**Hand-over after the visit: wooden electromagnetic crane car kit**

The customer sells science kits online to parents and primary schools. They want a small wooden crane car that a child of eight or over builds and works by hand. The child pushes it on its wheels to some paper clips, picks them up with an electromagnet, carries them off and drops them by opening a switch. They expect to sell 20,000 a year. It's a cheap product, so cost matters a great deal.

What it must do:
- Pick up steel things of up to 5 g from the floor, and let go when switched off.
- Carry the magnet at least 30 mm off the floor, with its middle at least 70 mm ahead of the front axle. It must stay at whatever height the child leaves it.
- Stay upright on a 15-degree ramp with cells and full load, wherever the magnet is. It mustn't topple on a table before the cells are in.
- Run on two AA cells that the buyer supplies (IEC LR6, up to 14.5 x 50.5 mm each, 3 V together).
- Be safe if left switched on. Metal within reach may warm by 45 K at most, the toy limit.
- Take a child's hand leaning on the deck, about 50 N.
- Show no sharp points once built.
- Measure no more than 100 mm wide and 210 mm long while carrying.

Building needs only a small screwdriver and scissors: no glue, no soldering.

Most of their returns are crushed boxes and missing bits. The kit goes in a thin postal carton, so no item may be longer than 140 mm or thicker than 20 mm, and everything without cells must weigh under 65 g. They want to post a single replacement rather than a new kit.

Use is indoors, on tables and hard floors.

## Design

## What the 5 g load and the light car demand

A 5 g load weighs only 0.05 N, so strength at the crane end is easy. The hard parts are balance, a joint that stays put, and a coil that can be left on.

The 50 N hand sizes the deck and running gear. The carton asks for flat pieces, and the weight limit asks for thin wood. I choose 2.5 mm plywood throughout.

## Raising the magnet

| Choice | Alternative | Why it loses |
|---|---|---|
| Tilting boom | Winch and cord | Current has to follow the cord onto a drum, which needs sliding contacts or loose wire |
| Two mast plates, boom between | One plate, boom beside it | The pin is held at one end only, and the boom's weight twists it |
| Spring washer, pin and push-on sleeve | Tight bolt and nut | Clamping force changes as wood dries, and a turning boom can work the nut loose |
| Fine wire coil | 0.4 mm wire throughout | About 100 turns and 0.16 ohm in the same length; with 0.4 ohm elsewhere it draws about 5 A |
| Screws in split tabs | Glued tabs | The brief rules out glue, and a broken piece couldn't be changed |

The pivot stands 74 mm above the deck and 96.5 mm above the floor. The magnet's middle is 74 mm ahead of the pivot and 55 mm below it with the boom level. Tilted about 27 degrees down, the core's tip touches the floor, because the heads of the core's ties lie on top of it. With the heads underneath, the front tie's cut end would land first and hold the tip about 1 mm up. With the boom level, the magnet's middle is 30 + 74 - 24 = 80 mm ahead of the front axle, and its lowest point, a tie's strap, is about 38 mm up. If the magnet swings plumb, that falls to 33 mm, or to 27 mm with a load at the core's rear end, so the child carries with the boom about 10 degrees above level, where the two are 47 and 41 mm.

## Cells as the counterweight

The holder's middle lies between the axles, 35 mm behind the front one. Two cells of about 23 g give 46 x 35 = 1,610 g mm behind that axle. With the boom level and the magnet hanging plumb, the magnet gives 5.2 x 87 = 450 g mm ahead of it, and a load at the core's tip gives 5 x 117 = 585. The cells outweigh both, so the kit carries no ballast.

## A boom that stays where it is left

Boom, magnet and load turn the pivot with about 12 N mm at most. The mast plates stand 3.0 mm apart, which leaves 0.5 mm beside the 2.5 mm boom for a curved washer. At that height it presses with 7.8 N. Friction is 7.8 x (0.4 x 3.3 + 0.3 x 3) = 17 N mm: wood on wood on one side, steel on wood on the other.

If the wood shrinks by 0.06 mm, the washer loses 0.06 x 11 = 0.7 N, or 8 %. A rigid clamp could lose its whole grip.

The sleeve is pressed on until it is flush with the pin's end. That sets the washer's height without measuring. The boom's tail is a finger grip: (17 + 12) / 26 = 1.1 N moves it at the tail's middle.

## A magnet that limits its own current

Two 2 x 60 mm mild steel rods are tied together. The ties also form the ends of the coil, so there is no bobbin. Three layers of 272 turns take 9.6 m of 0.14 mm copper wire: 0.0172 x 9.6 / 0.0154 = 10.7 ohm. With 0.4 ohm elsewhere the current is 3 / 11.1 = 0.27 A.

Left on, I estimate 0.7 W and a rise of 37 K. Pull on a 5 g steel disc across a 0.2 mm gap should be about 0.13 N, against 0.05 N of weight. Both need testing.

Two 0.4 mm wire tails carry both current and weight. Each is soldered with its lead into an eye under a screw on the boom. Holder, leads and magnet come as one wired set, so the child solders nothing.

## Deck, rails and wheels under a leaning hand

A 2.5 mm deck can't hold axles in its own thickness, so two rails hang below it, 59 mm apart. The deck's front edge has a notch 3 mm deep, which lets the core's rear end past as the tip lands. A straight edge would stand about 2 mm in its way. With 50 N in the middle, the deck's weakest line runs along the mast slots: 25 x 28 = 700 N mm on 70 mm of width, or 10 MPa.

Each wheel then takes 12.5 N, about 9.75 mm outside its rail. The 3 mm axle sees 12.5 x 9.75 / 2.65 = 46 MPa. If all 50 N goes over one wheel, that becomes 184 MPa, and drawn C10C yields at about 300. A 2 mm axle would save about 5 g and allow smaller hubs, but it would see 50 x 9.75 / 0.785 = 620 MPa there and bend.

## Pieces and how they are made

| Piece | Material | Process | What it asks of the shape |
|---|---|---|---|
| Deck, 2 rails, 2 mast plates, cross plate, boom | Plywood | Laser cut | Flat outlines; slot width follows each batch's thickness |
| 4 rims | PP | Injection moulded | Even walls, draft, parting round the tyre bead |
| 4 tyres | TPE | Injection moulded, four slides for the tread | Must stretch off the core |
| 2 axles, pivot pin | Cold-heading steel C10C | Cut or headed from wire, knurled, plated | Plain shanks, 3 mm for the axles and 2 mm for the pin |
| 2 core rods | Mild steel S235 | Cut from rod, plated | Plain rod |
| Winding and 2 tails | Copper | Bought wire, wound on the rods | Ties hold the ends |

At 20,000 a year the laser needs no tooling. The 80,000 rims and as many tyres pay for moulds.

Bought complete are the holder with its knife switch (58 x 32 x 15 mm), twelve tapping screws, five nylon ties, the washer, the sleeve and the leads.

## Wire across a moving joint

Both leads rise on one side of the mast to a tie 24.5 mm above the deck. They swing out in a free loop behind the pivot and are tied to the boom again at 13.5 mm from the pivot and near the tip. The loop gives slack for the boom's travel. The black lead crosses in a 1.7 mm gap between holder and mast foot, enough for its 1.5 mm.

## Building it, and mending it

1. Screw the holder to the deck.
2. Stack mast plate, boom, washer and mast plate on the pin, and press on the sleeve.
3. Push the cross plate into the mast's foot, stand the mast in the deck, and screw it from below.
4. Push the rails up into the deck and screw them from above.
5. Stretch the tyres onto the rims, press a wheel on each axle, pass the axles through the rails, and press on the other wheels.
6. Screw the two eyes to the boom, and tie the leads.

Wooden pieces, wheels and axles can be posted singly. A broken coil means a new wired set.

## Against the brief

| Target | Verdict |
|---|---|
| Lift 5 g from the floor, then release | To be tested; estimated pull 0.13 N across 0.2 mm. The core's tip lands first, so no tie holds it off the load. Release isn't worked out: mild steel keeps some magnetism, and the pull left without current must be set against a light clip's weight |
| Magnet 30 mm up, 70 mm ahead | Met with the boom about 10 degrees above level: lowest point at least 41 mm up and middle at least 72 mm ahead, at whichever end of the core the load hangs |
| Stays at any height | To be tested; 17 N mm of friction against 12 |
| 15-degree ramp, any magnet position | To be tested; estimate 18 degrees before it tips. The wheels have no brake, so a hand must keep it from rolling |
| Stands without cells | To be tested; estimate 14 degrees of slope |
| Two LR6 cells | Met: 14.6 mm bays for 14.5 mm cells, and at least 53.2 - 50.5 = 2.7 mm of length for springs that are solid at 2.0 |
| 45 K limit | To be tested; estimate 37 K, and 42 K at 3.2 V |
| 50 N on the deck | Met in the axle: 184 MPa with all 50 N over one wheel, against about 300 at which it yields. Not shown in the deck: 10 MPa with the hand in the middle, but thin plywood is several times weaker across its face grain. That grain must run from rail to rail, and the sheet's bending strength must be had from its supplier and compared |
| No sharp points | Met: the two terminal screws are flat-ended, like the holder's, and stand 4 - 0.8 - 2.5 = 0.7 mm out of the boom. Pointed 7 mm screws would stand out 3.7 mm; the eight in rails and mast end within the wood, in slits that reach 7.5 mm from their heads |
| 100 mm wide, 210 mm long | Met: 88 mm over the wheels, about 200 mm at the longest, with the boom some 21 degrees above level and the tails bent 20 degrees forward |
| Screwdriver and scissors only | To be tested: wheels and sleeve must press on by hand |
| Items within 140 x 20 mm | Met: boom 120 mm, holder about 16 mm thick over its switch lever, which must be packed shut; open, it stands above 20 mm |
| Under 65 g | To be weighed; estimate 60 g |
| Single replacements | Met; the wired set counts as one piece, and a new set, boom or mast plate needs fresh ties with it |
| Low cost | Not costed; moulds, laser time and bought parts must be priced for 20,000 a year before release |

Two more faults stay open. The magnet's tails bend for good past about 4 degrees of swing, and a hand must straighten them. Copper bent so again and again breaks, so the magnet needs a hanger of its own and stranded leads down to it, which aren't in the model yet. The boom has no stop, so pushing it down after the magnet has landed buckles the tails. One must be added at about 27 degrees down.

design.py (build123d, millimetres) builds the pieces and their assembly, and ends with product, the parts list, where each made piece names the folder of its shop programs. Its other words: bodies: what moves as one, the first standing still; joins: how the copies of a body hold; joints: a tree, each at 0 in the pose drawn; after: joints that move first; holds_by: the pair that keeps a setting, or hand, or load; flexible: thin and springy; stops: copies that meet at the end of a range; rolls: how it runs on the floor; cables: drawn only; order: each copy with the way it comes from, and how far; show: about six seconds of the product at work; along: threaded on before the wire is fixed; flexes: a piece that bends as the hinge; bends: pressed aside as the other moves; in_place: wound, tied or threaded where it sits; carries: the load of its use; yearly: how many are made in a year; spec: the ratings, loads, sizes and flows of such a product; drives: what moves each axis; tools: tool points with their payload.

FILE: design.py
"""Wooden electromagnetic crane car. x points to the mast end, and the leads run on the -y side."""

import math

from build123d import *


# Plywood, and the screws that hold it
PLY = 2.5  # slots are as wide as the sheet, so this is set to what each batch measures
SCREW_D, SCREW_L, SCREW_PITCH = 2.3, 7, 1
HOLDER_SCREW_L = 4  # flat-ended, and for the terminals too: full thread through deck or boom, and no point beyond it
SCREW_HEAD_D, SCREW_HEAD_H = 4.4, 1.9
PILOT = 1.8  # holes and slits in which the screws cut their thread
SLIT_DEPTH = SCREW_L + 0.5
TAB_H = PLY - 0.2  # short of the deck's far face, so that the screw draws the joint tight
TAB_GRIP = 0.05  # a split tab is snug in its slot, and its screw holds it
TAB_LEAD = 0.4  # on tabs and halving slots
WINDOW, WINDOW_WEB = 2.5, 3  # a pair of windows for each tie

# Running gear
WHEEL_D, WHEELBASE = 30, 48
AXLE_Z = WHEEL_D / 2
AXLE_D, AXLE_L, AXLE_HOLE = 3, 82, 3.4
KNURL_L = 5.5  # a straight knurl on each end throws its crests up to 3.15, and so 0.2 into the hub
ROD_CHAMFER = 0.3
WHEEL_Y = 35  # the tyre's inner face
SIDE_PLAY = 0.5  # between hub and rail
WHEEL_TURNS = {(-1, -1): 52, (1, -1): 36, (-1, 1): 49, (1, 1): 20}

# Deck
DECK_TOP = 22.5
DECK_UNDER = DECK_TOP - PLY
DECK_REAR, DECK_FRONT, DECK_HALF = -44, 46, 34
DECK_CORNER = (7, 3)
REAR_NOTCH_DEPTH, REAR_NOTCH_HALF = 3, 12
FRONT_NOTCH_DEPTH, FRONT_NOTCH_HALF = 3, 13  # lets the core's rear end past as its tip lands
SIDE_NOTCH_DEPTH, SIDE_NOTCH = 2, (-2.5, 15.5)
NOTCH_RAMP = 3.5

# Rails
RAIL_Y, RAIL_L, RAIL_H = 29.5, 82, 12
RAIL_CORNER = 7
RAIL_ARCH_HALF, RAIL_ARCH_H, RAIL_ARCH_RAMP = 9.5, 3, 5.5
RAIL_TAB_X, RAIL_TAB = 29.5, 10

# Mast, from the deck's top
MAST_X, MAST_H, PIVOT_H = 30, 80, 74
FOOT_W, FOOT_H, SHAFT_W, HEAD_W, HEAD_H = 21, 14, 12, 16, 10
MAST_CHAMFER, MAST_BLEND = 1.5, 1.5
MAST_TAB_X, MAST_TAB = 6, 7  # tabs
MAST_TIE_H = 24.5
BRACE_W, BRACE_H, BRACE_TOP_W = 23, 15.5, 15
BRACE_TOE_H, BRACE_WAIST_H, BRACE_R = 5, 8, 2
HALVING_H = 8

# Boom, from its pivot
BOOM_TILT = 21.5  # below level, as it stands
BOOM_H, BOOM_TIP = 12, 87.5
TAIL_END, TAIL_L, TAIL_H, TAIL_CORNER = -32.5, 13, 16, 4
LUG_W, LUG_DROP, LUG_CORNER, TIP_CORNER = 13, 9, 4, 2
LUG_X = BOOM_TIP - LUG_W / 2
BOOM_TIE_X = (13.5, LUG_X)
TERMINAL_PITCH, TERMINAL_Z = 5.5, -10.5

# Pivot. A curved spring washer between the boom and the left mast head sets the friction
# It gives 11 N/mm, so 7.8 N as it sits, at 1040 MPa; wood that dries by 3 % takes 0.06 mm, or 8 %, off that.
WASHER_D, WASHER_BORE, WASHER_T = 10, 2.2, 0.12
WASHER_FREE, WASHER_H = 1.2, 0.5  # its height unloaded, and as it sits
MAST_Y = PLY + WASHER_H / 2  # the middle of each plate
MAST_FACE = MAST_Y + PLY / 2
SLEEVE_D, SLEEVE_L, SLEEVE_CHAMFER = 4.6, 4.5, 0.3
SLEEVE_BORE = 1.9
PIN_D, PIN_HEAD_D, PIN_HEAD_H = 2, 4, 1.2
PIN_L = 2 * MAST_FACE + SLEEVE_L  # the sleeve, pressed on flush with the pin's end, brings the washer to its height
PIN_KNURL_L = 4  # a cross knurl throws its crests up to 2.15, and bites into the sleeve
PIN_HOLE = 2.4

# Tyre and rim, from the tyre's inner face outward
TYRE_W, TYRE_WALL, TYRE_SHOULDER = 8.5, 1.8, 1
TREAD_COUNT, TREAD_ROWS, GROOVE_W, GROOVE_DEPTH = 72, 5, 0.5, 0.3
SIDE_MARKS, SIDE_MARK_R, SIDE_MARK_L, SIDE_MARK_SLANT, SIDE_MARK_DEPTH = 36, 13.2, 1.6, 35, 0.15
SIDE_RING_R, SIDE_RING_W = 12.1, 0.3
RIM_D, RIM_W, RIM_WALL = 23.4, 8.8, 1.1
TYRE_STRETCH = 0.5
BEAD_H = 0.6  # lies between the tyre's lips
WEB_Z, WEB_T, WEB_R = 5.9, 1.2, 6.4
SPOKES = 5
SPOKE_OUTSIDE = [(3.8, 1.2), (7, 3.2), (10.4, 4.4)]  # one leg of a U
SPOKE_INSIDE = [(4.8, 0.7), (7.4, 2.2), (10.7, 2.8)]
CAP_D, CAP_H, CAP_DIMPLE = 3.6, 0.6, (2, 0.2)
STUD_R, STUD_DIMPLE = 3, (1, 0.3)  # mock wheel studs round the cap
HUB_D, HUB_BORE = 5.4, 2.95  # the bore grips the axle's knurl
HUB_END = RAIL_Y + PLY / 2 + SIDE_PLAY - WHEEL_Y
HUB_MOUTH_D, HUB_MOUTH_L, HUB_FILLET = 3.3, 3.5, 0.4
DRAFT = 1

# Electromagnet, from the middle of its core
CORE_D, CORE_L = 2, 60
MAGNET_AT, MAGNET_HANG = (74, -5, -55), (0, -3, -6)  # on the boom, as it hangs
FINE_D, FINE_PITCH = 0.14, 0.16  # the coil's wire, bare and over its enamel
LAYERS, LAYER_TURNS = 3, 272  # wound close, flat on the tied rods
COIL_L, COIL_R = LAYER_TURNS * FINE_PITCH, CORE_D / 2 + LAYERS * FINE_PITCH  # the radius is about each rod
RIB_TURNS, RIB_H = 4, 0.03
WIRE_D = 0.4  # the tails: stiff lead-outs, each soldered to one end of the fine wire
FRONT_TURNS, FRONT_PITCH, REAR_TURNS, REAR_PITCH = 2, 0.5, 29, 0.8  # each is wound tight over its splice, and binds the coil
BINDING_R = COIL_R + WIRE_D / 2 - RIB_H
TAIL_RISE, TAIL_BEND_R = 9, 15
EYE_T, EYE_SHANK = 0.8, 7  # tail and lead's strands, twisted together and soldered into a closed eye under the screw's head
EYE_R = (SCREW_D + EYE_T) / 2 + 0.05

# Cable ties
TIE_W, TIE_T = 2, 0.7
TIE_HEAD = (4, 3.8, 3)  # along the strap, across it, high
TIE_STUB, TIE_CORNER = 1, 0.3
TIE_SPAN = WINDOW_WEB + 0.2  # between its legs in a pair of windows
LEAD_D, STRANDS_D = 1.5, 0.5
LEAD_END_H = 2.5  # the insulation ends so far above the terminal screws

# Battery holder for two IEC LR6 (AA) cells, 14.5 x 50.5, from the middle of its underside
HOLDER_X = -11.2  # the black lead passes between it and the mast's foot
HOLDER_L, HOLDER_W, HOLDER_H, HOLDER_R = 58, 32, 15, 6.5
HOLDER_WALL, HOLDER_END_WALL, HOLDER_LIP, HOLDER_SIDE_H, HOLDER_SEAM = 1.2, 1, 2.2, 7, 0.15
BAY_D, BAY_Y = 14.6, 7.5
BAY_Z = HOLDER_WALL + BAY_D / 2
WING_FROM, WING_TO, WING_H, WING_TIP_Y, WING_R = 6.7, 19.5, 14, 12, 1
RIDGE_H = 2.4
HOLDER_SCREW_X, HOLDER_SLOT = 11.5, (7, 2.4)
FLOOR_HOLE_D, FLOOR_WINDOW = 3.5, 3
CONTACT_T, CONTACT_W, CONTACT_TOP = 0.3, 6, 13.5
CONTACT_RIB = (1.2, 1.5)
TAG_W, TAG_OUT, TAG_HOLE, TAG_Z, TAG_NOTCH = 5, 4.2, 2, 0.5, (6.5, 1.5)
SOLDER_D, SOLDER_H = 3.2, 1
# The contacts stand 53.4 apart in the left bay, and 53.2 in the right one with the lever shut.
# The longest cell leaves 2.9 and 2.7 for springs that are solid at 2.0, and that press on it with 4 N.
SPRING_D, SPRING_TIP_D, SPRING_WIRE, SPRING_L, SPRING_COILS = 6.2, 5, 0.45, 8.5, 4
BUTTON_D, BUTTON_H = 5.5, 0.5
EYELET_D, EYELET_RIM_D, EYELET_BORE, EYELET_H = 3, 4.6, 2.2, 0.6
LEVER_T, LEVER_W, LEVER_EYE_D, LEVER_L = 0.4, 6, 9, 27
LEVER_TAB_L, LEVER_TAB_BEND = 5.5, 28
LEVER_RIB = (18, 2.2, 0.15)
LEVER_X = -HOLDER_L / 2 + HOLDER_LIP + 0.1  # its rear face
JAW_PRESS, JAW_FLARE = 0.2, 1.5  # the jaw springs so far into the lever's way
INNER_END = HOLDER_L / 2 - HOLDER_END_WALL
INNER_SIDE = BAY_Y + BAY_D / 2
LEVER_REST = math.degrees(math.asin(LEVER_W / 2 / (INNER_SIDE + BAY_Y)))
LEVER_OPEN = 180 - LEVER_REST - math.degrees(math.asin(LEVER_W / 2 / (INNER_SIDE - BAY_Y)))

SIDES = (-1, 1)
ON_BASE = (Align.CENTER, Align.CENTER, Align.MIN)
RISING = (Align.CENTER, Align.MIN)
HANGING = (Align.CENTER, Align.MAX)


def about_x(half):
    """A whole outline from its +y half."""
    return half + [(x, -y) for x, y in reversed(half)]


def about_y(half):
    """A whole outline from its +x half."""
    return half + [(-x, y) for x, y in reversed(half)]


def tab_outline(length, way):
    """A tab with lead-in corners, up (1) or down (-1) from y = 0."""
    half = (length + TAB_GRIP) / 2
    return about_y([(half, 0), (half, way * (TAB_H - TAB_LEAD)), (half - TAB_LEAD, way * TAB_H)])[::way]


def halving_outline(depth, way):
    """A slot for one sheet with a flared mouth, up (1) or down (-1) from y = 0."""
    return about_y([(PLY / 2 + TAB_LEAD, 0), (PLY / 2, way * TAB_LEAD), (PLY / 2, way * depth)])[::way]


def tie_windows():
    return GridLocations(WINDOW + WINDOW_WEB, 0, 2, 1)


def make_deck():
    corner_x, corner_y = DECK_CORNER
    notch_y = DECK_HALF - SIDE_NOTCH_DEPTH
    outline = about_x([
        (DECK_FRONT - FRONT_NOTCH_DEPTH, FRONT_NOTCH_HALF), (DECK_FRONT, FRONT_NOTCH_HALF + NOTCH_RAMP),
        (DECK_FRONT, DECK_HALF - corner_y), (DECK_FRONT - corner_x, DECK_HALF),
        (SIDE_NOTCH[1] + NOTCH_RAMP, DECK_HALF), (SIDE_NOTCH[1], notch_y),
        (SIDE_NOTCH[0], notch_y), (SIDE_NOTCH[0] - NOTCH_RAMP, DECK_HALF),
        (DECK_REAR + corner_x, DECK_HALF), (DECK_REAR, DECK_HALF - corner_y),
        (DECK_REAR, REAR_NOTCH_HALF + NOTCH_RAMP), (DECK_REAR + REAR_NOTCH_DEPTH, REAR_NOTCH_HALF)])
    with BuildPart() as deck:
        with BuildSketch():
            Polygon(*outline, align=None)
            with GridLocations(2 * RAIL_TAB_X, 2 * RAIL_Y, 2, 2):
                Rectangle(RAIL_TAB, PLY, mode=Mode.SUBTRACT)
            with Locations((MAST_X, 0)), GridLocations(2 * MAST_TAB_X, 2 * MAST_Y, 2, 2):
                Rectangle(MAST_TAB, PLY, mode=Mode.SUBTRACT)
            with Locations((HOLDER_X, 0)), GridLocations(2 * HOLDER_SCREW_X, 0, 2, 1):
                Circle(PILOT / 2, mode=Mode.SUBTRACT)
        extrude(amount=PLY)
    return deck.part


def make_rail():
    """y = 0 is the edge that bears on the deck."""
    outline = about_y([
        (RAIL_ARCH_HALF, RAIL_ARCH_H - RAIL_H), (RAIL_ARCH_HALF + RAIL_ARCH_RAMP, -RAIL_H),
        (RAIL_L / 2 - RAIL_CORNER, -RAIL_H), (RAIL_L / 2, RAIL_CORNER - RAIL_H), (RAIL_L / 2, 0)])
    with BuildPart() as rail:
        with BuildSketch():
            Polygon(*outline, align=None)
            with GridLocations(2 * RAIL_TAB_X, 0, 2, 1):
                Polygon(*tab_outline(RAIL_TAB, 1), align=None)
                with Locations((0, PLY)):
                    Rectangle(PILOT, SLIT_DEPTH, align=HANGING, mode=Mode.SUBTRACT)
            with Locations((0, AXLE_Z - DECK_UNDER)), GridLocations(WHEELBASE, 0, 2, 1):
                Circle(AXLE_HOLE / 2, mode=Mode.SUBTRACT)
        extrude(amount=PLY / 2, both=True)
    return rail.part


def make_mast_plate():
    """y = 0 is the edge that stands on the deck."""
    c, neck = MAST_CHAMFER, (HEAD_W - SHAFT_W) / 2
    outline = about_y([
        (FOOT_W / 2, 0), (FOOT_W / 2, FOOT_H - c), (FOOT_W / 2 - c, FOOT_H), (SHAFT_W / 2 + c, FOOT_H), (SHAFT_W / 2, FOOT_H + c),
        (SHAFT_W / 2, MAST_H - HEAD_H - neck), (HEAD_W / 2, MAST_H - HEAD_H), (HEAD_W / 2, MAST_H - c), (HEAD_W / 2 - c, MAST_H)])
    with BuildPart() as plate:
        with BuildSketch() as blank:
            Polygon(*outline, align=None)
            fillet(blank.vertices().filter_by_position(Axis.Y, FOOT_H - c, MAST_H), MAST_BLEND)
            with GridLocations(2 * MAST_TAB_X, 0, 2, 1):
                Polygon(*tab_outline(MAST_TAB, -1), align=None)
                with Locations((0, -PLY)):
                    Rectangle(PILOT, SLIT_DEPTH, align=RISING, mode=Mode.SUBTRACT)
            Polygon(*halving_outline(HALVING_H, 1), align=None, mode=Mode.SUBTRACT)
            with Locations((0, MAST_TIE_H)), tie_windows():
                Rectangle(WINDOW, WINDOW, mode=Mode.SUBTRACT)
            with Locations((0, PIVOT_H)):
                Circle(PIN_HOLE / 2, mode=Mode.SUBTRACT)
        extrude(amount=PLY / 2, both=True)
    return plate.part


def make_cross_plate():
    """Braces the mast, and keeps its two plates as far apart as boom and washer do."""
    outline = about_y([(BRACE_W / 2, 0), (BRACE_W / 2, BRACE_TOE_H), (BRACE_TOP_W / 2, BRACE_WAIST_H), (BRACE_TOP_W / 2, BRACE_H)])
    with BuildPart() as plate:
        with BuildSketch() as blank:
            Polygon(*outline, align=None)
            fillet(blank.vertices().filter_by_position(Axis.Y, BRACE_TOE_H, BRACE_H), BRACE_R)
            with Locations((0, BRACE_H)), GridLocations(2 * MAST_Y, 0, 2, 1):
                Polygon(*halving_outline(BRACE_H - HALVING_H, -1), align=None, mode=Mode.SUBTRACT)
        extrude(amount=PLY / 2, both=True)
    return plate.part


def make_boom():
    top, neck = BOOM_H / 2, (TAIL_H - BOOM_H) / 2
    low, root = -top - LUG_DROP, TAIL_END + TAIL_L
    tail = about_x([(root, top), (root - neck, TAIL_H / 2), (TAIL_END + TAIL_CORNER, TAIL_H / 2), (TAIL_END, TAIL_H / 2 - TAIL_CORNER)])
    tip = [(BOOM_TIP - LUG_W, -top), (BOOM_TIP - LUG_W, low + LUG_CORNER), (BOOM_TIP - LUG_W + LUG_CORNER, low),
           (BOOM_TIP - LUG_CORNER, low), (BOOM_TIP, low + LUG_CORNER), (BOOM_TIP, top - TIP_CORNER), (BOOM_TIP - TIP_CORNER, top)]
    with BuildPart() as boom:
        with BuildSketch():
            Polygon(*tail, *tip, align=None)
            Circle(PIN_HOLE / 2, mode=Mode.SUBTRACT)
            with Locations(*[(x, 0) for x in BOOM_TIE_X]), tie_windows():
                Rectangle(WINDOW, WINDOW, mode=Mode.SUBTRACT)
            with Locations((LUG_X, TERMINAL_Z)), GridLocations(TERMINAL_PITCH, 0, 2, 1):
                Circle(PILOT / 2, mode=Mode.SUBTRACT)
        extrude(amount=PLY / 2, both=True)
    return boom.part


def steel_rod(d, length):
    with BuildPart() as rod:
        Cylinder(d / 2, length)
        chamfer(rod.edges().filter_by(GeomType.CIRCLE), ROD_CHAMFER)
    return rod.part


def make_axle():
    return steel_rod(AXLE_D, AXLE_L)


def make_core_rod():
    return steel_rod(CORE_D, CORE_L)


def make_rim():
    slope = math.tan(math.radians(DRAFT))
    outer, inner = RIM_D / 2, RIM_D / 2 - RIM_WALL
    bead_from, bead_to = TYRE_WALL, TYRE_W - TYRE_WALL
    with BuildPart() as rim:
        with BuildSketch(Plane.XZ):  # barrel, with the bead that keeps the tyre on
            Polygon((inner + slope * WEB_Z, 0), (outer, 0), (outer, bead_from), (outer + BEAD_H - slope * TYRE_W / 2, bead_from + BEAD_H / 2),
                    (outer + BEAD_H, TYRE_W / 2), (outer + BEAD_H - slope * TYRE_W / 2, bead_to - BEAD_H / 2), (outer, bead_to),
                    (outer, RIM_W), (inner, RIM_W), (inner, WEB_Z), align=None)
        revolve(axis=Axis.Z)
        with BuildSketch(Plane.XZ) as centre:  # hub, web and centre cap
            Polygon((0, HUB_END), (HUB_D / 2, HUB_END), (HUB_D / 2 + slope * (WEB_Z - HUB_END), WEB_Z), (WEB_R, WEB_Z), (WEB_R, WEB_Z + WEB_T),
                    (CAP_D / 2, WEB_Z + WEB_T), (CAP_D / 2, WEB_Z + WEB_T + CAP_H), (0, WEB_Z + WEB_T + CAP_H), align=None)
            fillet([v for v in centre.vertices() if 0 < v.X < WEB_R and WEB_Z / 2 < v.Y < WEB_Z + WEB_T + CAP_H / 2], HUB_FILLET)
        revolve(axis=Axis.Z)
        with BuildSketch(Plane.XY.offset(WEB_Z)):
            with PolarLocations(0, SPOKES):
                add(spoke_face(SPOKE_OUTSIDE))
        extrude(amount=RIM_W - WEB_Z)
        with BuildSketch(Plane.XY.offset(WEB_Z)):  # the window that makes each spoke a U
            with PolarLocations(0, SPOKES):
                add(spoke_face(SPOKE_INSIDE))
            Circle(inner, mode=Mode.INTERSECT)
        extrude(amount=RIM_W - WEB_Z, mode=Mode.SUBTRACT)
        with Locations((0, 0, WEB_Z + WEB_T + CAP_H - CAP_DIMPLE[1])):
            Cylinder(CAP_DIMPLE[0] / 2, CAP_DIMPLE[1], align=ON_BASE, mode=Mode.SUBTRACT)
        with Locations((0, 0, WEB_Z + WEB_T - STUD_DIMPLE[1])), PolarLocations(STUD_R, SPOKES, start_angle=180 / SPOKES):
            Cylinder(STUD_DIMPLE[0] / 2, STUD_DIMPLE[1], align=ON_BASE, mode=Mode.SUBTRACT)
        with BuildSketch(Plane.XZ):  # blind bore, with a mouth that leads the axle in
            floor, mouth = AXLE_L / 2 - WHEEL_Y, HUB_END + HUB_MOUTH_L
            Polygon((0, HUB_END), (HUB_MOUTH_D / 2, HUB_END), (HUB_MOUTH_D / 2 - slope * HUB_MOUTH_L, mouth),
                    (HUB_BORE / 2, mouth + ROD_CHAMFER), (HUB_BORE / 2, floor), (0, floor), align=None)
        revolve(axis=Axis.Z, mode=Mode.SUBTRACT)
    return rim.part


def spoke_face(leg):
    """The area between a curved leg and its mirror image, out into the barrel."""
    other = [(x, -y) for x, y in leg]
    with BuildSketch() as area:
        with BuildLine():
            ThreePointArc(*leg)
            ThreePointArc(leg[-1], (math.hypot(*leg[-1]), 0), other[-1])
            ThreePointArc(*other)
            Line(other[0], leg[0])
        make_face()
    return area.sketch


def make_tyre():
    outer, lip = WHEEL_D / 2, (RIM_D - TYRE_STRETCH) / 2
    row = TYRE_W / TREAD_ROWS
    with BuildPart() as tyre:
        with BuildSketch(Plane.XZ) as section:
            with Locations((lip, 0)):
                Rectangle(outer - lip, TYRE_W, align=Align.MIN)
            fillet(section.vertices().group_by(Axis.X)[-1], TYRE_SHOULDER)
            with Locations((lip, TYRE_WALL)):  # hollow between the lips
                Rectangle(outer - TYRE_WALL - lip, TYRE_W - 2 * TYRE_WALL, align=Align.MIN, mode=Mode.SUBTRACT)
            with Locations((SIDE_RING_R, TYRE_W)):  # line round the side wall
                Rectangle(SIDE_RING_W, SIDE_MARK_DEPTH, align=HANGING, mode=Mode.SUBTRACT)
        revolve(axis=Axis.Z)
        for k in range(TREAD_ROWS):  # each row of grooves is set half a pitch on
            with Locations((0, 0, k * row)), PolarLocations(outer, TREAD_COUNT, start_angle=(k % 2) * 180 / TREAD_COUNT):
                Box(2 * GROOVE_DEPTH, GROOVE_W, row, align=ON_BASE, mode=Mode.SUBTRACT)
        with Locations((0, 0, TYRE_W)), PolarLocations(SIDE_MARK_R, SIDE_MARKS):
            Box(SIDE_MARK_L, GROOVE_W, 2 * SIDE_MARK_DEPTH, rotation=(0, 0, SIDE_MARK_SLANT), mode=Mode.SUBTRACT)
    return tyre.part


def pin_head():
    """Radius and height round the pivot pin's plain head; z = 0 bears on the mast."""
    r = PIN_HEAD_D / 2
    return [(r, 0), (r, PIN_HEAD_H / 2), (r - PIN_HEAD_H / 2, PIN_HEAD_H), (0, PIN_HEAD_H)]


def make_pivot_pin():
    r = PIN_D / 2
    with BuildPart() as pin:
        with BuildSketch(Plane.XZ) as section:
            Polygon((0, -PIN_L), (r - ROD_CHAMFER, -PIN_L), (r, ROD_CHAMFER - PIN_L), (r, 0), *pin_head(), align=None)
            fillet([v for v in section.vertices() if v.X > PIN_D / 2 and v.Y > 0], ROD_CHAMFER)
        revolve(axis=Axis.Z)
    return pin.part


def make_sleeve():
    with BuildPart() as sleeve:
        Cylinder(SLEEVE_D / 2, SLEEVE_L, align=ON_BASE)
        Cylinder(SLEEVE_BORE / 2, SLEEVE_L, align=ON_BASE, mode=Mode.SUBTRACT)
        chamfer(sleeve.edges().filter_by(GeomType.CIRCLE), SLEEVE_CHAMFER)
    return sleeve.part


def make_spring_washer():
    """Its crown, at z = 0, rubs on the boom; its two raised edges bite into the mast."""
    r, bow = WASHER_D / 2, WASHER_H - WASHER_T
    with BuildPart() as washer:
        with BuildSketch(Plane.XZ):
            with BuildLine():
                for z in (0, WASHER_T):
                    ThreePointArc((-r, z + bow), (0, z), (r, z + bow))
                for x in (-r, r):
                    Line((x, bow), (x, WASHER_H))
            make_face()
        extrude(amount=WASHER_D, both=True)
        Cylinder(r - 0.01, WASHER_D, mode=Mode.INTERSECT)
        Cylinder(WASHER_BORE / 2, WASHER_D, mode=Mode.SUBTRACT)
    return washer.part


def make_winding():
    """Three layers of fine wire, which begin at the front end and finish at the rear."""
    half, r, ribs = COIL_L / 2, CORE_D / 2, LAYER_TURNS // RIB_TURNS
    roots = [(k * COIL_L / ribs - half, COIL_R - RIB_H) for k in range(ribs + 1)]
    with BuildLine(Plane.YZ) as round_rods:
        for way in (1, -1):
            Line((way * r, -way * r), (way * r, way * r))
            ThreePointArc((way * r, way * r), (0, way * CORE_D), (-way * r, way * r))
    with BuildPart() as winding:
        with BuildSketch(Plane.XY.offset(-r)):
            with BuildLine():
                for a, b in zip(roots, roots[1:]):
                    SagittaArc(a, b, RIB_H)
                Polyline(roots[-1], (half, r), (-half, r), roots[0])
            make_face()
        sweep(path=Wire(round_rods.edges()))
    return winding.part


def tail(side, turns, pitch):
    """Turns round the coil from its end on that side (1 is the front), then up to the eye round the terminal screw."""
    eye = Location(MAGNET_AT, MAGNET_HANG).inverse() * Pos(LUG_X + side * TERMINAL_PITCH / 2, -(PLY + EYE_T) / 2, TERMINAL_Z) * Rot(90, 0, 0)
    edges, at = [], Vector(side * (COIL_L - WIRE_D) / 2, side * BINDING_R, -CORE_D / 2)
    for way in (1, -1) * turns:  # along a flat side, and round a rod
        edges.append(Edge.make_line(at, at + Vector(0, 0, way * CORE_D)))
        at = Vector(at.X - side * pitch / 2, -at.Y, -at.Z)
        edges.append(Edge.make_tangent_arc(edges[-1] @ 1, (0, 0, way), at))
    corners = [at, at + Vector(0, 0, TAIL_RISE), *[(eye * Pos(-side * EYE_R, y)).position for y in (-EYE_SHANK, 0)]]
    for before, corner, after in zip(corners, corners[1:], corners[2:]):
        way_in, way_out = (corner - before).normalized(), (after - corner).normalized()
        setback = TAIL_BEND_R * math.tan(math.radians(way_in.get_angle(way_out)) / 2)
        edges.append(Edge.make_line(at, corner - way_in * setback))
        at = corner + way_out * setback
        edges.append(Edge.make_tangent_arc(corner - way_in * setback, way_in, at))
    path = Wire([*edges, Edge.make_line(at, corners[-1])])
    with BuildPart() as wire:
        with BuildSketch(Plane(path @ 0, z_dir=path % 0)):
            Circle(WIRE_D / 2)
        sweep(path=path)
        with Locations(eye):
            Torus(EYE_R, EYE_T / 2)
    return wire.part


def make_front_tail():
    return tail(1, FRONT_TURNS, FRONT_PITCH)


def make_rear_tail():
    return tail(-1, REAR_TURNS, REAR_PITCH)


def tapping_screw(length, tip_d, taper_l):
    r, head = SCREW_D / 2, SCREW_HEAD_D / 2
    with BuildPart() as screw:
        with BuildSketch(Plane.XZ):
            with BuildLine():
                Polyline((0.65 * head, SCREW_HEAD_H), (0, SCREW_HEAD_H), (0, -length), (tip_d / 2, -length),
                         (r, taper_l - length), (r, 0), (head, 0), (head, SCREW_HEAD_H / 2))
                RadiusArc((head, SCREW_HEAD_H / 2), (0.65 * head, SCREW_HEAD_H), -r)
            make_face()
        revolve(axis=Axis.Z)
        for turn in (0, 90):  # cross recess
            with BuildSketch(Plane.XY.offset(SCREW_HEAD_H)):
                Rectangle(SCREW_D, SCREW_D / 4, rotation=turn)
            extrude(amount=-SCREW_HEAD_H / 2, taper=8, mode=Mode.SUBTRACT)
    return screw.part


def make_screw():
    return tapping_screw(SCREW_L, 0.2 * SCREW_D, 0.8 * SCREW_D)


def make_holder_screw():
    return tapping_screw(HOLDER_SCREW_L, SCREW_D - 2 * ROD_CHAMFER, ROD_CHAMFER)


def cable_tie(width, height, corner):
    """Drawn tight round width x height. The head lies on y = 0, and the cut tail leaves it toward +y."""
    length, across, high = TIE_HEAD
    leg = (width + TIE_T) / 2
    with BuildPart() as tie:
        with Locations((leg, high / 2, 0)):
            Box(length, high, across)
            fillet(tie.edges().filter_by(Axis.Y), TIE_T)
            fillet(tie.faces().sort_by(Axis.Y)[-1].edges(), TIE_T / 2)
            with Locations((0, high / 2, 0)):
                Box(2.5 * TIE_T, high, TIE_W + TIE_T / 2, mode=Mode.SUBTRACT)
        with BuildSketch():
            with Locations((0, -height / 2)):
                RectangleRounded(width + 2 * TIE_T, height + 2 * TIE_T, corner + TIE_T)
            with Locations((leg, -height / 2)):
                Rectangle(TIE_T, height / 2 + high + TIE_STUB, align=RISING)
            with Locations((0, -height / 2)):
                RectangleRounded(width, height, corner, mode=Mode.SUBTRACT)
        extrude(amount=TIE_W / 2, both=True)
    return tie.part


def make_mast_tie():
    return cable_tie(TIE_SPAN, 2 * MAST_FACE + LEAD_D, TIE_CORNER)


def make_boom_tie():
    return cable_tie(TIE_SPAN, PLY + LEAD_D, TIE_CORNER)


def make_core_tie():
    return cable_tie(CORE_D, 2 * CORE_D, CORE_D / 2 - 0.02)


def make_holder_tray():
    with BuildPart() as tray:
        with BuildSketch(Plane.YZ) as end_wall:
            Rectangle(HOLDER_W, HOLDER_H, align=RISING)
            fillet(end_wall.vertices().group_by(Axis.Y)[-1], HOLDER_R)
        extrude(amount=HOLDER_L / 2, both=True)
        fillet([e for f in tray.faces().filter_by(Axis.X) for e in f.edges() if e.center().Z > 0], HOLDER_WALL / 2)
        with Locations((0, 0, BAY_Z)):
            Box(HOLDER_L - 2 * HOLDER_LIP, HOLDER_W, HOLDER_H, align=ON_BASE, mode=Mode.SUBTRACT)
        with BuildSketch(Plane.YZ.offset(-WING_TO)):  # wings that curl over the cells
            with Locations((0, BAY_Z)):
                SlotOverall(HOLDER_W, HOLDER_W - 2 * BAY_Y)
                Rectangle(2 * WING_TIP_Y, HOLDER_W, mode=Mode.SUBTRACT)
            with Locations((0, BAY_Z)):
                Rectangle(HOLDER_W, WING_H - BAY_Z, align=RISING, mode=Mode.INTERSECT)
        extrude(amount=2 * WING_TO)
        with BuildSketch(Plane.YZ):  # two troughs, open between them above the ridge
            with Locations((0, BAY_Z)), GridLocations(2 * BAY_Y, 0, 2, 1):
                Circle(BAY_D / 2)
            with Locations((0, RIDGE_H)):
                Rectangle(2 * BAY_Y, HOLDER_H, align=RISING)
            with Locations((0, WING_H)):
                Rectangle(HOLDER_W, HOLDER_H, align=RISING, mode=Mode.SUBTRACT)
        extrude(amount=INNER_END, both=True, mode=Mode.SUBTRACT)
        with Locations((0, 0, BAY_Z)):
            Box(2 * INNER_END, 2 * WING_TIP_Y, HOLDER_H, align=ON_BASE, mode=Mode.SUBTRACT)
        with Locations((0, 0, HOLDER_SIDE_H)):  # room for fingers
            Box(2 * WING_FROM, HOLDER_W, HOLDER_H, align=ON_BASE, mode=Mode.SUBTRACT)
        with BuildSketch(Plane.XZ):  # rounded corners of the wings
            with Locations((0, WING_H - WING_R)), GridLocations(WING_FROM + WING_TO, 0, 2, 1):
                Rectangle(WING_TO - WING_FROM, WING_R, align=RISING)
                SlotOverall(WING_TO - WING_FROM, 2 * WING_R, mode=Mode.SUBTRACT)
        extrude(amount=HOLDER_W / 2, both=True, mode=Mode.SUBTRACT)
        with Locations((INNER_END - CONTACT_RIB[0] / 2, 0, HOLDER_WALL)), GridLocations(0, 2 * BAY_Y, 1, 2):
            with GridLocations(0, CONTACT_W + CONTACT_RIB[1], 1, 2):  # guides of the front contacts
                Box(*CONTACT_RIB, CONTACT_TOP - HOLDER_WALL, align=ON_BASE)
        with Locations((0, 0, HOLDER_WALL)), GridLocations(2 * HOLDER_SCREW_X, 0, 2, 1):
            Cylinder(SCREW_HEAD_D / 2 + 0.4, RIDGE_H, align=ON_BASE, mode=Mode.SUBTRACT)
        with BuildSketch():  # openings in the floor
            with Locations(((HOLDER_SLOT[1] - HOLDER_SLOT[0]) / 2, 0)), GridLocations(2 * HOLDER_SCREW_X, 0, 2, 1):
                SlotOverall(*HOLDER_SLOT)
            with GridLocations(2 * HOLDER_SCREW_X + 2 * FLOOR_HOLE_D, 2 * BAY_Y, 2, 2):
                Circle(FLOOR_HOLE_D / 2)
            with GridLocations(0, 2 * BAY_Y, 1, 2):
                Rectangle(FLOOR_WINDOW, FLOOR_WINDOW)
        extrude(amount=BAY_Z, mode=Mode.SUBTRACT)
        with GridLocations(HOLDER_L, 2 * BAY_Y, 2, 2):  # ways out for the tags
            Box(2 * (HOLDER_LIP + 1), *TAG_NOTCH, align=ON_BASE, mode=Mode.SUBTRACT)
        with Locations((0, 0, HOLDER_WALL)), GridLocations(2 * INNER_END - HOLDER_LIP, 2 * BAY_Y, 2, 2):
            Box(HOLDER_LIP, CONTACT_W, RIDGE_H, align=ON_BASE, mode=Mode.SUBTRACT)
        with BuildSketch(Plane.XY.offset(HOLDER_SIDE_H - HOLDER_SEAM)):  # parting line
            Rectangle(HOLDER_L, HOLDER_W)
            Rectangle(HOLDER_L - HOLDER_SEAM, HOLDER_W - HOLDER_SEAM, mode=Mode.SUBTRACT)
        extrude(amount=-HOLDER_SEAM, mode=Mode.SUBTRACT)
        with Locations(Location((-INNER_END, BAY_Y, BAY_Z), (0, 90, 0))):  # boss behind the lever's pivot
            Cylinder(CONTACT_W / 2, LEVER_X - CONTACT_T - EYELET_H / 2 + INNER_END, align=ON_BASE)
        with Locations((-INNER_END, -BAY_Y, TAG_NOTCH[1])):  # pad against which the jaw presses the lever
            Box(LEVER_X + INNER_END, CONTACT_W / 2, CONTACT_TOP - TAG_NOTCH[1], align=(Align.MIN, Align.CENTER, Align.MIN))
    return tray.part


def contact_strip(face, top=CONTACT_TOP):
    """A plate with its cell side at x = face, whose foot leaves the holder toward +x as a solder tag."""
    tip = HOLDER_L / 2 + TAG_OUT
    with BuildPart() as strip:
        with Locations((face + CONTACT_T / 2, 0, TAG_Z)):
            Box(CONTACT_T, CONTACT_W, top - TAG_Z, align=ON_BASE)
        with BuildSketch(Plane.XY.offset(TAG_Z)):
            with Locations((face, 0)):
                Rectangle(tip - TAG_W / 2 - face, TAG_W, align=(Align.MIN, Align.CENTER))
            with Locations((tip - TAG_W / 2, 0)):
                Circle(TAG_W / 2)
                Circle(TAG_HOLE / 2, mode=Mode.SUBTRACT)
        extrude(amount=CONTACT_T)
    return strip.part


def cell_spring(face):
    """Conical and unloaded, from the plate at x = face toward -x."""
    taper = math.degrees(math.atan((SPRING_D - SPRING_TIP_D) / 2 / SPRING_L))
    coil = Helix(SPRING_L / SPRING_COILS, SPRING_L, (SPRING_D - SPRING_WIRE) / 2, center=(face - SPRING_WIRE / 6, 0, BAY_Z),
                 direction=(-1, 0, 0), cone_angle=-taper, mode=Mode.PRIVATE)
    with BuildPart() as spring:
        with BuildSketch(Plane(coil @ 0, z_dir=coil % 0)):
            Circle(SPRING_WIRE / 2)
        sweep(path=coil, is_frenet=True)
    return spring.part


def solder_bead():
    """Holds a lead in the hole of a tag."""
    with BuildPart() as bead:
        with Locations((HOLDER_L / 2 + TAG_OUT - TAG_W / 2, 0, TAG_Z)):
            Cylinder(SOLDER_D / 2, CONTACT_T + SOLDER_H, align=ON_BASE)
        fillet(bead.edges().sort_by(Axis.Z)[-1], 0.9 * SOLDER_H)
    return bead.part


def make_minus_contact():
    face = INNER_END - CONTACT_T
    strip, spring, bead = contact_strip(face), cell_spring(face), solder_bead()
    with BuildPart() as contact:
        add([strip, spring, bead])
    return contact.part


def make_plus_contact():
    face = INNER_END - CONTACT_T
    strip, bead = contact_strip(face), solder_bead()
    with BuildPart() as contact:
        add([strip, bead])
        with Locations(Location((face, 0, BAY_Z), (0, -90, 0))):
            Cone(BUTTON_D / 2, BUTTON_D / 2 - BUTTON_H, BUTTON_H, align=ON_BASE)
    return contact.part


def make_switch_jaw():
    """Carries the right cell's spring, and presses on the lever when that is down."""
    face, top = -LEVER_X - LEVER_T - CONTACT_T + JAW_PRESS, CONTACT_TOP - JAW_FLARE
    strip, spring = contact_strip(face, top), cell_spring(face)
    with BuildPart() as jaw:
        add([strip, spring])
        with BuildSketch(Plane.XZ):  # lead-in for the lever
            Polygon((face, top), (face + CONTACT_T, top), (face + CONTACT_T - JAW_FLARE / 2, CONTACT_TOP), (face - JAW_FLARE / 2, CONTACT_TOP), align=None)
        extrude(amount=CONTACT_W / 2, both=True)
    return jaw.part


def make_switch_post():
    strip = contact_strip(-LEVER_X)
    with BuildPart() as post:
        add(strip)
        with Locations(Location((-LEVER_X, 0, BAY_Z), (0, 90, 0))):
            Cylinder(EYELET_D / 2, CONTACT_T, align=ON_BASE, mode=Mode.SUBTRACT)
    return post.part


def make_switch_eyelet():
    """Rivets the lever to its post, and is the left cell's plus contact."""
    bore, shank, rim, back = EYELET_BORE / 2, EYELET_D / 2, EYELET_RIM_D / 2, -CONTACT_T - EYELET_H / 2
    with BuildPart() as eyelet:
        with BuildSketch(Plane.XZ) as section:
            Polygon((bore, back), (rim, back), (rim, -CONTACT_T), (shank, -CONTACT_T), (shank, LEVER_T), (rim, LEVER_T),
                    (rim, LEVER_T + EYELET_H), (bore, LEVER_T + EYELET_H), align=None)
            fillet(section.vertices().group_by(Axis.Y)[-1], 0.7 * EYELET_H)
        revolve(axis=Axis.Z)
    return eyelet.part


def make_switch_lever():
    """Along +x from its pivot; the finger tab is bent toward +z."""
    with BuildPart() as lever:
        with BuildSketch():
            Circle(LEVER_EYE_D / 2)
            Rectangle(LEVER_L, LEVER_W, align=(Align.MIN, Align.CENTER))
            Circle(EYELET_D / 2 + 0.05, mode=Mode.SUBTRACT)
        extrude(amount=LEVER_T)
        with BuildSketch(Plane(origin=(LEVER_L, 0, 0)).rotated((0, -LEVER_TAB_BEND, 0))) as tab:
            Rectangle(LEVER_TAB_L, LEVER_W, align=(Align.MIN, Align.CENTER))
            fillet(tab.vertices().group_by(Axis.X)[-1], 0.45 * LEVER_W)
        extrude(amount=LEVER_T)
        with BuildSketch():  # coined groove
            with Locations((LEVER_L - LEVER_RIB[0] / 2 - 1, 0)):
                SlotOverall(*LEVER_RIB[:2])
        extrude(amount=LEVER_RIB[2], mode=Mode.SUBTRACT)
    return lever.part

# Places
ON_EDGE = Rot(90, 0, 0)
PIVOT = Pos(MAST_X, 0, DECK_TOP + PIVOT_H)
BOOM = PIVOT * Pos(0, -WASHER_H / 2, 0) * Rot(0, BOOM_TILT, 0)
MAGNET = BOOM * Location(MAGNET_AT, MAGNET_HANG)
HOLDER = Pos(HOLDER_X, 0, DECK_TOP)
LEVER = HOLDER * Plane((LEVER_X, BAY_Y, BAY_Z), x_dir=(0, -1, 0), z_dir=(1, 0, 0)).location * Rot(0, 0, -LEVER_REST)
WHEELS = [Pos(end * WHEELBASE / 2, side * WHEEL_Y, AXLE_Z) * Rot(-90 * side, 0, 0) * Rot(0, 0, turn) for (end, side), turn in WHEEL_TURNS.items()]
TERMINALS = [BOOM * Pos(LUG_X + side * TERMINAL_PITCH / 2, -PLY / 2 - EYE_T, TERMINAL_Z) * ON_EDGE for side in SIDES]
CORE_TIE_X = [side * (COIL_L + TIE_W) / 2 for side in SIDES]

if __name__ == "__main__":
    rail, mast_plate, axle, rim, tyre = make_rail(), make_mast_plate(), make_axle(), make_rim(), make_tyre()
    screw, holder_screw, core_rod, boom_tie, core_tie = make_screw(), make_holder_screw(), make_core_rod(), make_boom_tie(), make_core_tie()
    assembly = Compound(children=[
        Pos(0, 0, DECK_UNDER) * make_deck(),  # Deck-1
        *[Pos(0, side * RAIL_Y, DECK_UNDER) * ON_EDGE * rail for side in SIDES],  # Rail
        *[Pos(MAST_X, side * MAST_Y, DECK_TOP) * ON_EDGE * mast_plate for side in SIDES],  # Mast plate
        Pos(MAST_X, 0, DECK_TOP) * Rot(0, 0, 90) * ON_EDGE * make_cross_plate(),  # Cross plate-1
        BOOM * ON_EDGE * make_boom(),  # Boom-1
        PIVOT * Pos(0, -MAST_FACE, 0) * ON_EDGE * make_pivot_pin(),  # Pivot pin-1
        PIVOT * Pos(0, (PLY - WASHER_H) / 2, 0) * Rot(-90, 0, 0) * make_spring_washer(),  # Spring washer-1
        PIVOT * Pos(0, MAST_FACE, 0) * Rot(-90, 0, 0) * make_sleeve(),  # Sleeve-1
        *[Pos(end * WHEELBASE / 2, 0, AXLE_Z) * ON_EDGE * axle for end in SIDES],  # Axle
        *[place * rim for place in WHEELS],  # Rim
        *[place * tyre for place in WHEELS],  # Tyre
        *[MAGNET * Pos(0, 0, side * CORE_D / 2) * Rot(0, 90, 0) * core_rod for side in SIDES],  # Core rod
        MAGNET * make_winding(),  # Winding-1
        MAGNET * make_front_tail(),  # Front tail-1
        MAGNET * make_rear_tail(),  # Rear tail-1
        *[MAGNET * Plane((x, 0, CORE_D), x_dir=(0, -1, 0), z_dir=(-1, 0, 0)).location * core_tie for x in CORE_TIE_X],  # Core tie
        *[BOOM * Pos(x, PLY / 2, 0) * boom_tie for x in BOOM_TIE_X],  # Boom tie
        Pos(MAST_X, MAST_FACE, DECK_TOP + MAST_TIE_H) * make_mast_tie(),  # Mast tie-1
        *[Pos(end * RAIL_TAB_X, side * RAIL_Y, DECK_TOP) * screw for side in SIDES for end in SIDES],  # Screw
        *[Pos(MAST_X + end * MAST_TAB_X, side * MAST_Y, DECK_UNDER) * Rot(180, 0, 0) * screw for side in SIDES for end in SIDES],  # Screw
        *[HOLDER * Pos(end * HOLDER_SCREW_X, 0, HOLDER_WALL) * holder_screw for end in SIDES],  # Holder screw
        *[place * holder_screw for place in TERMINALS],  # Terminal screw
        HOLDER * make_holder_tray(),  # Holder tray-1
        HOLDER * Pos(0, BAY_Y, 0) * make_minus_contact(),  # Minus contact-1
        HOLDER * Pos(0, -BAY_Y, 0) * make_plus_contact(),  # Plus contact-1
        HOLDER * Pos(0, -BAY_Y, 0) * Rot(0, 0, 180) * make_switch_jaw(),  # Switch jaw-1
        HOLDER * Pos(0, BAY_Y, 0) * Rot(0, 0, 180) * make_switch_post(),  # Switch post-1
        LEVER * make_switch_eyelet(),  # Switch eyelet-1
        LEVER * make_switch_lever(),  # Switch lever-1
    ])


def copies(name, *numbers):
    return [f"{name}-{n}" for n in numbers]


def point(place):
    return [round(v, 2) for v in place.position]


def on_boom(x, y, z):
    return point(BOOM * Pos(x, y, z))


def under_tie(x, y, z, way):
    """Where a lead enters and leaves a tie, going up (1) or down (-1)."""
    return [(x, y, z + edge * way * TIE_W / 4) for edge in SIDES]


def lead(finish, on_frame, along_boom):
    """A lead through points on the frame and then on the boom, each with the way that it runs there."""
    stops = [("frame", list(p)) for p in on_frame] + [("boom", on_boom(*p)) for p in along_boom]
    through = []
    for k, (body, at) in enumerate(stops):
        before, after = Vector(stops[max(k - 1, 0)][1]), Vector(stops[min(k + 1, len(stops) - 1)][1])
        way = (after - Vector(at)).normalized() if k == 0 else (Vector(at) - before).normalized()
        if 0 < k < len(stops) - 1:
            way = (way + (after - Vector(at)).normalized()).normalized()
        through.append([body, at, [round(v, 3) for v in way]])
    return {"d": LEAD_D, "finish": finish, "through": through}


def lead_end(side):
    """Where the insulation ends, above the terminal screw on that side."""
    return LUG_X + side * TERMINAL_PITCH / 2 + EYE_R, BOOM_LEAD_Y, TERMINAL_Z + LEAD_END_H


def stripped_end(side):
    """The lead's strands, down into the soldered eye on that side."""
    start, down = lead_end(side), point(Rot(0, BOOM_TILT, 0) * Pos(0, 0, -1))
    end = (start[0], -(PLY + EYE_T) / 2, TERMINAL_Z + EYE_R - EYE_T / 2)
    return {"d": STRANDS_D, "finish": "tin", "through": [["boom", on_boom(*at), down] for at in (start, end)]}


TAG_X, TAG_TOP = HOLDER_X + HOLDER_L / 2 + TAG_OUT - TAG_W / 2, DECK_TOP + TAG_Z + CONTACT_T + SOLDER_H
GAP_X = (HOLDER_X + HOLDER_L / 2 + MAST_X - FOOT_W / 2) / 2
MAST_LEAD_Y, BOOM_LEAD_Y = -MAST_FACE - LEAD_D / 2, -PLY / 2 - LEAD_D / 2
MAST_TIE_Z, PAIR = DECK_TOP + MAST_TIE_H, LEAD_D / 2
HOLDER_UNIT = "battery holder 2 x AA with knife switch, 58 x 32 x 15, solder tags, 3 V"
TAPPING = f"TAPPING {SCREW_D}x{SCREW_L}"
FLAT_SCREW = {"bought": f"pan-head tapping screw {SCREW_D} x {HOLDER_SCREW_L}, flat end", "material": "steel", "finish": "nickel", "grams": 0.3,
              "threads": [{"male": True, "d": SCREW_D, "pitch": -SCREW_PITCH, "from": [0, 0, 0], "to": [0, 0, -HOLDER_SCREW_L]}]}
WOOD = {"material": "plywood", "finish": "#eadcc2 plywood"}
TIE = f"cable tie {TIE_W} x 100, nylon"
NYLON = {"material": "pa66", "finish": "white plastic", "grams": 0.1, "flexible": True}
MAGNET_WIRE = "solderable enamelled copper wire IEC 60317-20,"
COPPER = {"material": "copper", "finish": "copper"}
TAILS = ["Front tail-1", "Rear tail-1"]
NICKEL = {"bought": HOLDER_UNIT, "material": "spring steel, nickel plated", "finish": "nickel"}
HOLDER_PARTS = ["Holder tray-1", "Minus contact-1", "Plus contact-1", "Switch jaw-1", "Switch post-1", "Switch eyelet-1", "Switch lever-1"]

product = {
    "name": "Wooden electromagnetic crane car",
    "yearly": 20000,
    "pieces": {
        "Deck": {"folder": "deck", **WOOD},
        "Rail": {"folder": "rail", **WOOD},
        "Mast plate": {"folder": "mast_plate", **WOOD},
        "Cross plate": {"folder": "cross_plate", **WOOD},
        "Boom": {"folder": "boom", **WOOD},
        "Pivot pin": {"folder": "pivot_pin", "material": "cold-heading steel C10C", "finish": "nickel"},
        "Spring washer": {"bought": f"curved spring washer {WASHER_BORE} x {WASHER_D} x {WASHER_T}, free height {WASHER_FREE}, 7.8 N at {WASHER_H}",
                          "material": "spring steel", "finish": "bright steel", "grams": 0.07, "flexible": True},
        "Sleeve": {"bought": f"push-on sleeve for {PIN_D} mm model shafts, {SLEEVE_D} x {SLEEVE_L}, bore {SLEEVE_BORE}",
                   "material": "HDPE", "finish": "#f09a3c plastic", "grams": 0.06},
        "Axle": {"folder": "axle", "material": "cold-heading steel C10C", "finish": "nickel"},
        "Rim": {"folder": "rim", "material": "PP", "finish": "black plastic"},
        "Tyre": {"folder": "tyre", "material": "TPE", "finish": "#38383a rubber"},
        "Core rod": {"folder": "core_rod", "material": "mild steel S235", "finish": "nickel"},
        # The tied rods turn in a winder's chuck and take the wire off its reel. The enamel melts in the solder of splices and eyes.
        "Winding": {"bought": f"{MAGNET_WIRE} {FINE_D}, 9.6 m", **COPPER, "grams": 1.4},
        "Front tail": {"bought": f"{MAGNET_WIRE} {WIRE_D}, 90 long", **COPPER, "grams": 0.1, "flexible": True},
        "Rear tail": {"bought": f"{MAGNET_WIRE} {WIRE_D}, 480 long", **COPPER, "grams": 0.55, "flexible": True},
        "Core tie": {"bought": f"{TIE}, cut off round the core", **NYLON},
        "Boom tie": {"bought": f"{TIE}, cut off on the boom", **NYLON},
        "Mast tie": {"bought": f"{TIE}, cut off on the mast", **NYLON},
        "Screw": {"bought": TAPPING, "finish": "nickel"},
        "Terminal screw": FLAT_SCREW,
        "Holder screw": FLAT_SCREW,
        "Holder tray": {"bought": HOLDER_UNIT, "material": "ABS", "finish": "black plastic", "grams": 6},
        "Minus contact": {**NICKEL, "grams": 0.4, "flexible": True},
        "Plus contact": {**NICKEL, "grams": 0.4},
        "Switch jaw": {**NICKEL, "grams": 0.35, "flexible": True},
        "Switch post": {**NICKEL, "grams": 0.3},
        "Switch eyelet": {"bought": HOLDER_UNIT, "material": "brass", "finish": "brass", "grams": 0.1},
        "Switch lever": {**NICKEL, "grams": 0.7},
    },
    "bodies": {
        "frame": ["Deck-1"],
        "rear wheels": ["Axle-1", *copies("Rim", 1, 3), *copies("Tyre", 1, 3)],
        "front wheels": ["Axle-2", *copies("Rim", 2, 4), *copies("Tyre", 2, 4)],
        "boom": ["Boom-1", *copies("Boom tie", 1, 2), *copies("Terminal screw", 1, 2)],
        "magnet": ["Winding-1", *TAILS, *copies("Core rod", 1, 2), *copies("Core tie", 1, 2)],
        "lever": ["Switch lever-1"],
    },
    "joins": [
        *[[f"Rim-{n}", f"Axle-{2 - n % 2}", "press"] for n in (1, 2, 3, 4)],
        *[[f"Tyre-{n}", f"Rim-{n}", "press"] for n in (1, 2, 3, 4)],  # stretched on over the bead
        *[[tie, rod, "tie"] for tie in copies("Core tie", 1, 2) for rod in copies("Core rod", 1, 2)],
        *[[tie, "Boom-1", "tie"] for tie in copies("Boom tie", 1, 2)],
        *[["Mast tie-1", plate, "tie"] for plate in copies("Mast plate", 1, 2)],
        *[["Winding-1", rod, "tie"] for rod in copies("Core rod", 1, 2)],
        *[[copy, "Winding-1", "solder"] for copy in TAILS],
        ["Sleeve-1", "Pivot pin-1", "press"],
    ],
    "joints": [
        {"name": "rear axle", "type": "hinge", "on": "frame", "moves": "rear wheels", "at": [-WHEELBASE / 2, 0, AXLE_Z], "axis": [0, 1, 0]},
        {"name": "front axle", "type": "hinge", "on": "frame", "moves": "front wheels", "at": [WHEELBASE / 2, 0, AXLE_Z], "axis": [0, 1, 0]},
        # The washer's 7.8 N hold 17 N mm: wood on wood, 0.4 at a radius of 3.3, and steel on wood, 0.3 at 3.
        # Boom, magnet and load need 12 at most, and a finger moves the boom before the car tips.
        # Pin and sleeve both bear on the mast, so the boom doesn't work them loose.
        # The boom has no stop. Here it goes from the magnet on the floor, up and over to the holder; pushed lower, it buckles the tails
        {"name": "luff", "type": "hinge", "on": "frame", "moves": "boom", "at": point(PIVOT), "axis": [0, -1, 0], "range": [-5.5, 245],
         "after": {"swing": 4}, "holds_by": ["Spring washer-1", "Boom-1"]},
        # The two soft tails bend any way, and past some 4 degrees they keep the bend until a hand straightens them
        {"name": "swing", "type": "hinge", "on": "boom", "moves": "magnet", "at": on_boom(LUG_X, 0, TERMINAL_Z), "axis": [0, -1, 0], "range": [-6, 20],
         "flexes": "Rear tail-1"},
        {"name": "switch", "type": "hinge", "on": "frame", "moves": "lever", "at": point(LEVER), "axis": [-1, 0, 0], "range": [0, round(LEVER_OPEN)],
         "holds_by": ["Switch eyelet-1", "Switch lever-1"]},
    ],
    "stops": [{"joint": "switch", "at": at, "between": ["Switch lever-1", "Holder tray-1"]} for at in (0, round(LEVER_OPEN))],
    "bends": [["Switch jaw-1", "Switch lever-1"]],
    "rolls": {"along": [1, 0, 0], "wheels": [["rear axle", "Tyre-1"], ["front axle", "Tyre-2"]]},
    "carries": [{"on": copies("Core rod", 1, 2), "newtons": 0.05}],
    "drives": [],  # every axis is moved by hand
    "tools": [{"on": "Core rod-1", "at": point(MAGNET * Pos(CORE_L / 2, 0, -CORE_D / 2)), "payload_kg": 0.005}],
    # One rail of 3 V from two alkaline AA cells, which the user supplies: 0.27 A through 10.9 ohm of winding and 0.4 of cells, leads and contacts.
    # Plus contact, red lead, front eye, winding, rear eye, black lead, minus contact, left cell, eyelet, lever, jaw, right cell.
    # The lever is both the switch and the stop. The winding's own resistance limits the current, so the lever may stay shut:
    # the coil settles at 0.23 A, 0.7 W and 37 K above the room (42 K at 3.2 V), and used cells only make it cooler.
    # Its 847 turns give 225 ampere-turns cold and 200 warm, which pull 0.13 N on a 5 g steel disc across a gap of 0.2.
    # The leads, 26 AWG and cut 250 long, are soldered to the two front tags before the holder is fitted.
    "cables": [
        lead("red plastic",
             [(TAG_X, -BAY_Y, TAG_TOP), (24.5, -6.8, 32), (27.7, -6, 38.5), *under_tie(MAST_X + PAIR, MAST_LEAD_Y, MAST_TIE_Z, 1), (30.5, -5.3, 54), (27.5, -7, 63),
              (21.5, -10, 73), (13, -13.5, 81), (3.5, -16, 88.5), (-1.5, -18.5, 99), (3, -18, 107), (13.5, -16, 108.5), (20.5, -14, 104)],
             [(-3.5, -11, 0.5), (5, -7, -3.5), (10.5, -3.5, -3.7), *under_tie(BOOM_TIE_X[0] - PAIR, BOOM_LEAD_Y, 0, 1), (15.5, -2.2, 4.5), (22, -2.5, 5.5), (50, -2.5, 5.5),
              (73, -2.5, 5.5), (79.5, -2.1, 4.5), *under_tie(LUG_X + PAIR, BOOM_LEAD_Y, 0, -1), (84.5, BOOM_LEAD_Y, -5), lead_end(1)]),
        lead("black plastic",
             [(TAG_X, BAY_Y, TAG_TOP), (GAP_X, 4.5, 26.5), (GAP_X, 0, 27.5), (GAP_X + 0.1, -4, 28.5), (20.5, -5.6, 31), (23, -5.2, 34.5), (26, -4.9, 39),
              *under_tie(MAST_X - PAIR, MAST_LEAD_Y, MAST_TIE_Z, 1), (28, -5.3, 56), (25, -6.5, 65.5), (19, -9, 74.5),
              (12, -11.5, 82.5), (1.5, -15, 90), (-3, -17, 97.5), (3, -15, 105.5), (11, -13.5, 105.5), (18, -11, 101)],
             [(-4, -9, -3), (5, -6.5, -5.3), (11.5, -3.3, -5), *under_tie(BOOM_TIE_X[0] + PAIR, BOOM_LEAD_Y, 0, 1), (16.5, -2.1, 3), (22, -2.1, 3), (50, -2.1, 2.5),
              (73, -2.1, 3), (78.3, -2.1, 3), *under_tie(LUG_X - PAIR, BOOM_LEAD_Y, 0, -1), lead_end(-1)]),
        *[stripped_end(side) for side in SIDES],
    ],
    "order": [
        {"put": ["Deck-1"]},
        {"put": HOLDER_PARTS, "from": [0, 0, 1], "travel": 20},
        {"put": copies("Holder screw", 1, 2), "from": [0, 0, 1], "travel": 20},
        {"group": "mast", "steps": [{"put": ["Pivot pin-1"]},
                                    *[{"put": [copy], "from": [0, 1, 0], "travel": 15}
                                      for copy in ("Mast plate-1", "Boom-1", "Spring washer-1", "Mast plate-2", "Sleeve-1")],
                                    {"put": ["Cross plate-1"], "from": [0, 0, -1], "travel": 20}]},
        {"put": ["@mast"], "from": [0, 0, 1], "travel": 20},
        {"put": copies("Screw", 5, 6, 7, 8), "from": [0, 0, -1], "travel": 10},
        {"put": copies("Rail", 1, 2), "from": [0, 0, -1], "travel": 10},
        {"put": copies("Screw", 1, 2, 3, 4), "from": [0, 0, 1], "travel": 10},
        {"group": "rear shaft", "steps": [{"put": ["Rim-1"]}, {"put": ["Tyre-1"], "from": [0, -1, 0], "travel": 12}, {"put": ["Axle-1"], "from": [0, 1, 0], "travel": 12}]},
        {"put": ["@rear shaft"], "from": [0, -1, 0], "travel": 85},
        {"group": "front shaft", "steps": [{"put": ["Rim-2"]}, {"put": ["Tyre-2"], "from": [0, -1, 0], "travel": 12}, {"put": ["Axle-2"], "from": [0, 1, 0], "travel": 12}]},
        {"put": ["@front shaft"], "from": [0, -1, 0], "travel": 85},
        {"group": "rear wheel", "steps": [{"put": ["Rim-3"]}, {"put": ["Tyre-3"], "from": [0, 1, 0], "travel": 12}]},
        {"put": ["@rear wheel"], "from": [0, 1, 0], "travel": 12},
        {"group": "front wheel", "steps": [{"put": ["Rim-4"]}, {"put": ["Tyre-4"], "from": [0, 1, 0], "travel": 12}]},
        {"put": ["@front wheel"], "from": [0, 1, 0], "travel": 12},
        {"group": "magnet", "steps": [{"put": ["Core rod-1"]}, {"put": ["Core rod-2"], "from": [0, 0, 1], "travel": 10},
                                      {"put": copies("Core tie", 1, 2), "in_place": "tied"}, {"put": ["Winding-1"], "in_place": "wound"},
                                      {"put": TAILS, "in_place": "wound"}]},
        {"put": ["@magnet"], "from": [0, -1, 0], "travel": 15},
        {"put": copies("Terminal screw", 1, 2), "from": [0, -1, 0], "travel": 10},
        {"put": ["Mast tie-1", *copies("Boom tie", 1, 2)], "in_place": "tied"},
    ],
    "show": [
        {"move": {"luff": 25, "switch": 80}, "seconds": 1},
        {"move": {"roll": 90}, "seconds": 1.2},
        {"move": {"luff": -5.5, "swing": 4}, "seconds": 1},
        {"move": {"switch": 0}, "seconds": 0.5},
        {"move": {"luff": 35, "swing": 0}, "seconds": 1},
        {"move": {"roll": 0}, "seconds": 1.2},
        {"move": {"switch": 80}, "seconds": 0.5},
    ],
    "spec": {"grams": 60, "volts": 3, "watts": 0.8, "loads": [{"on": "Deck-1", "newtons": 50}]},
}
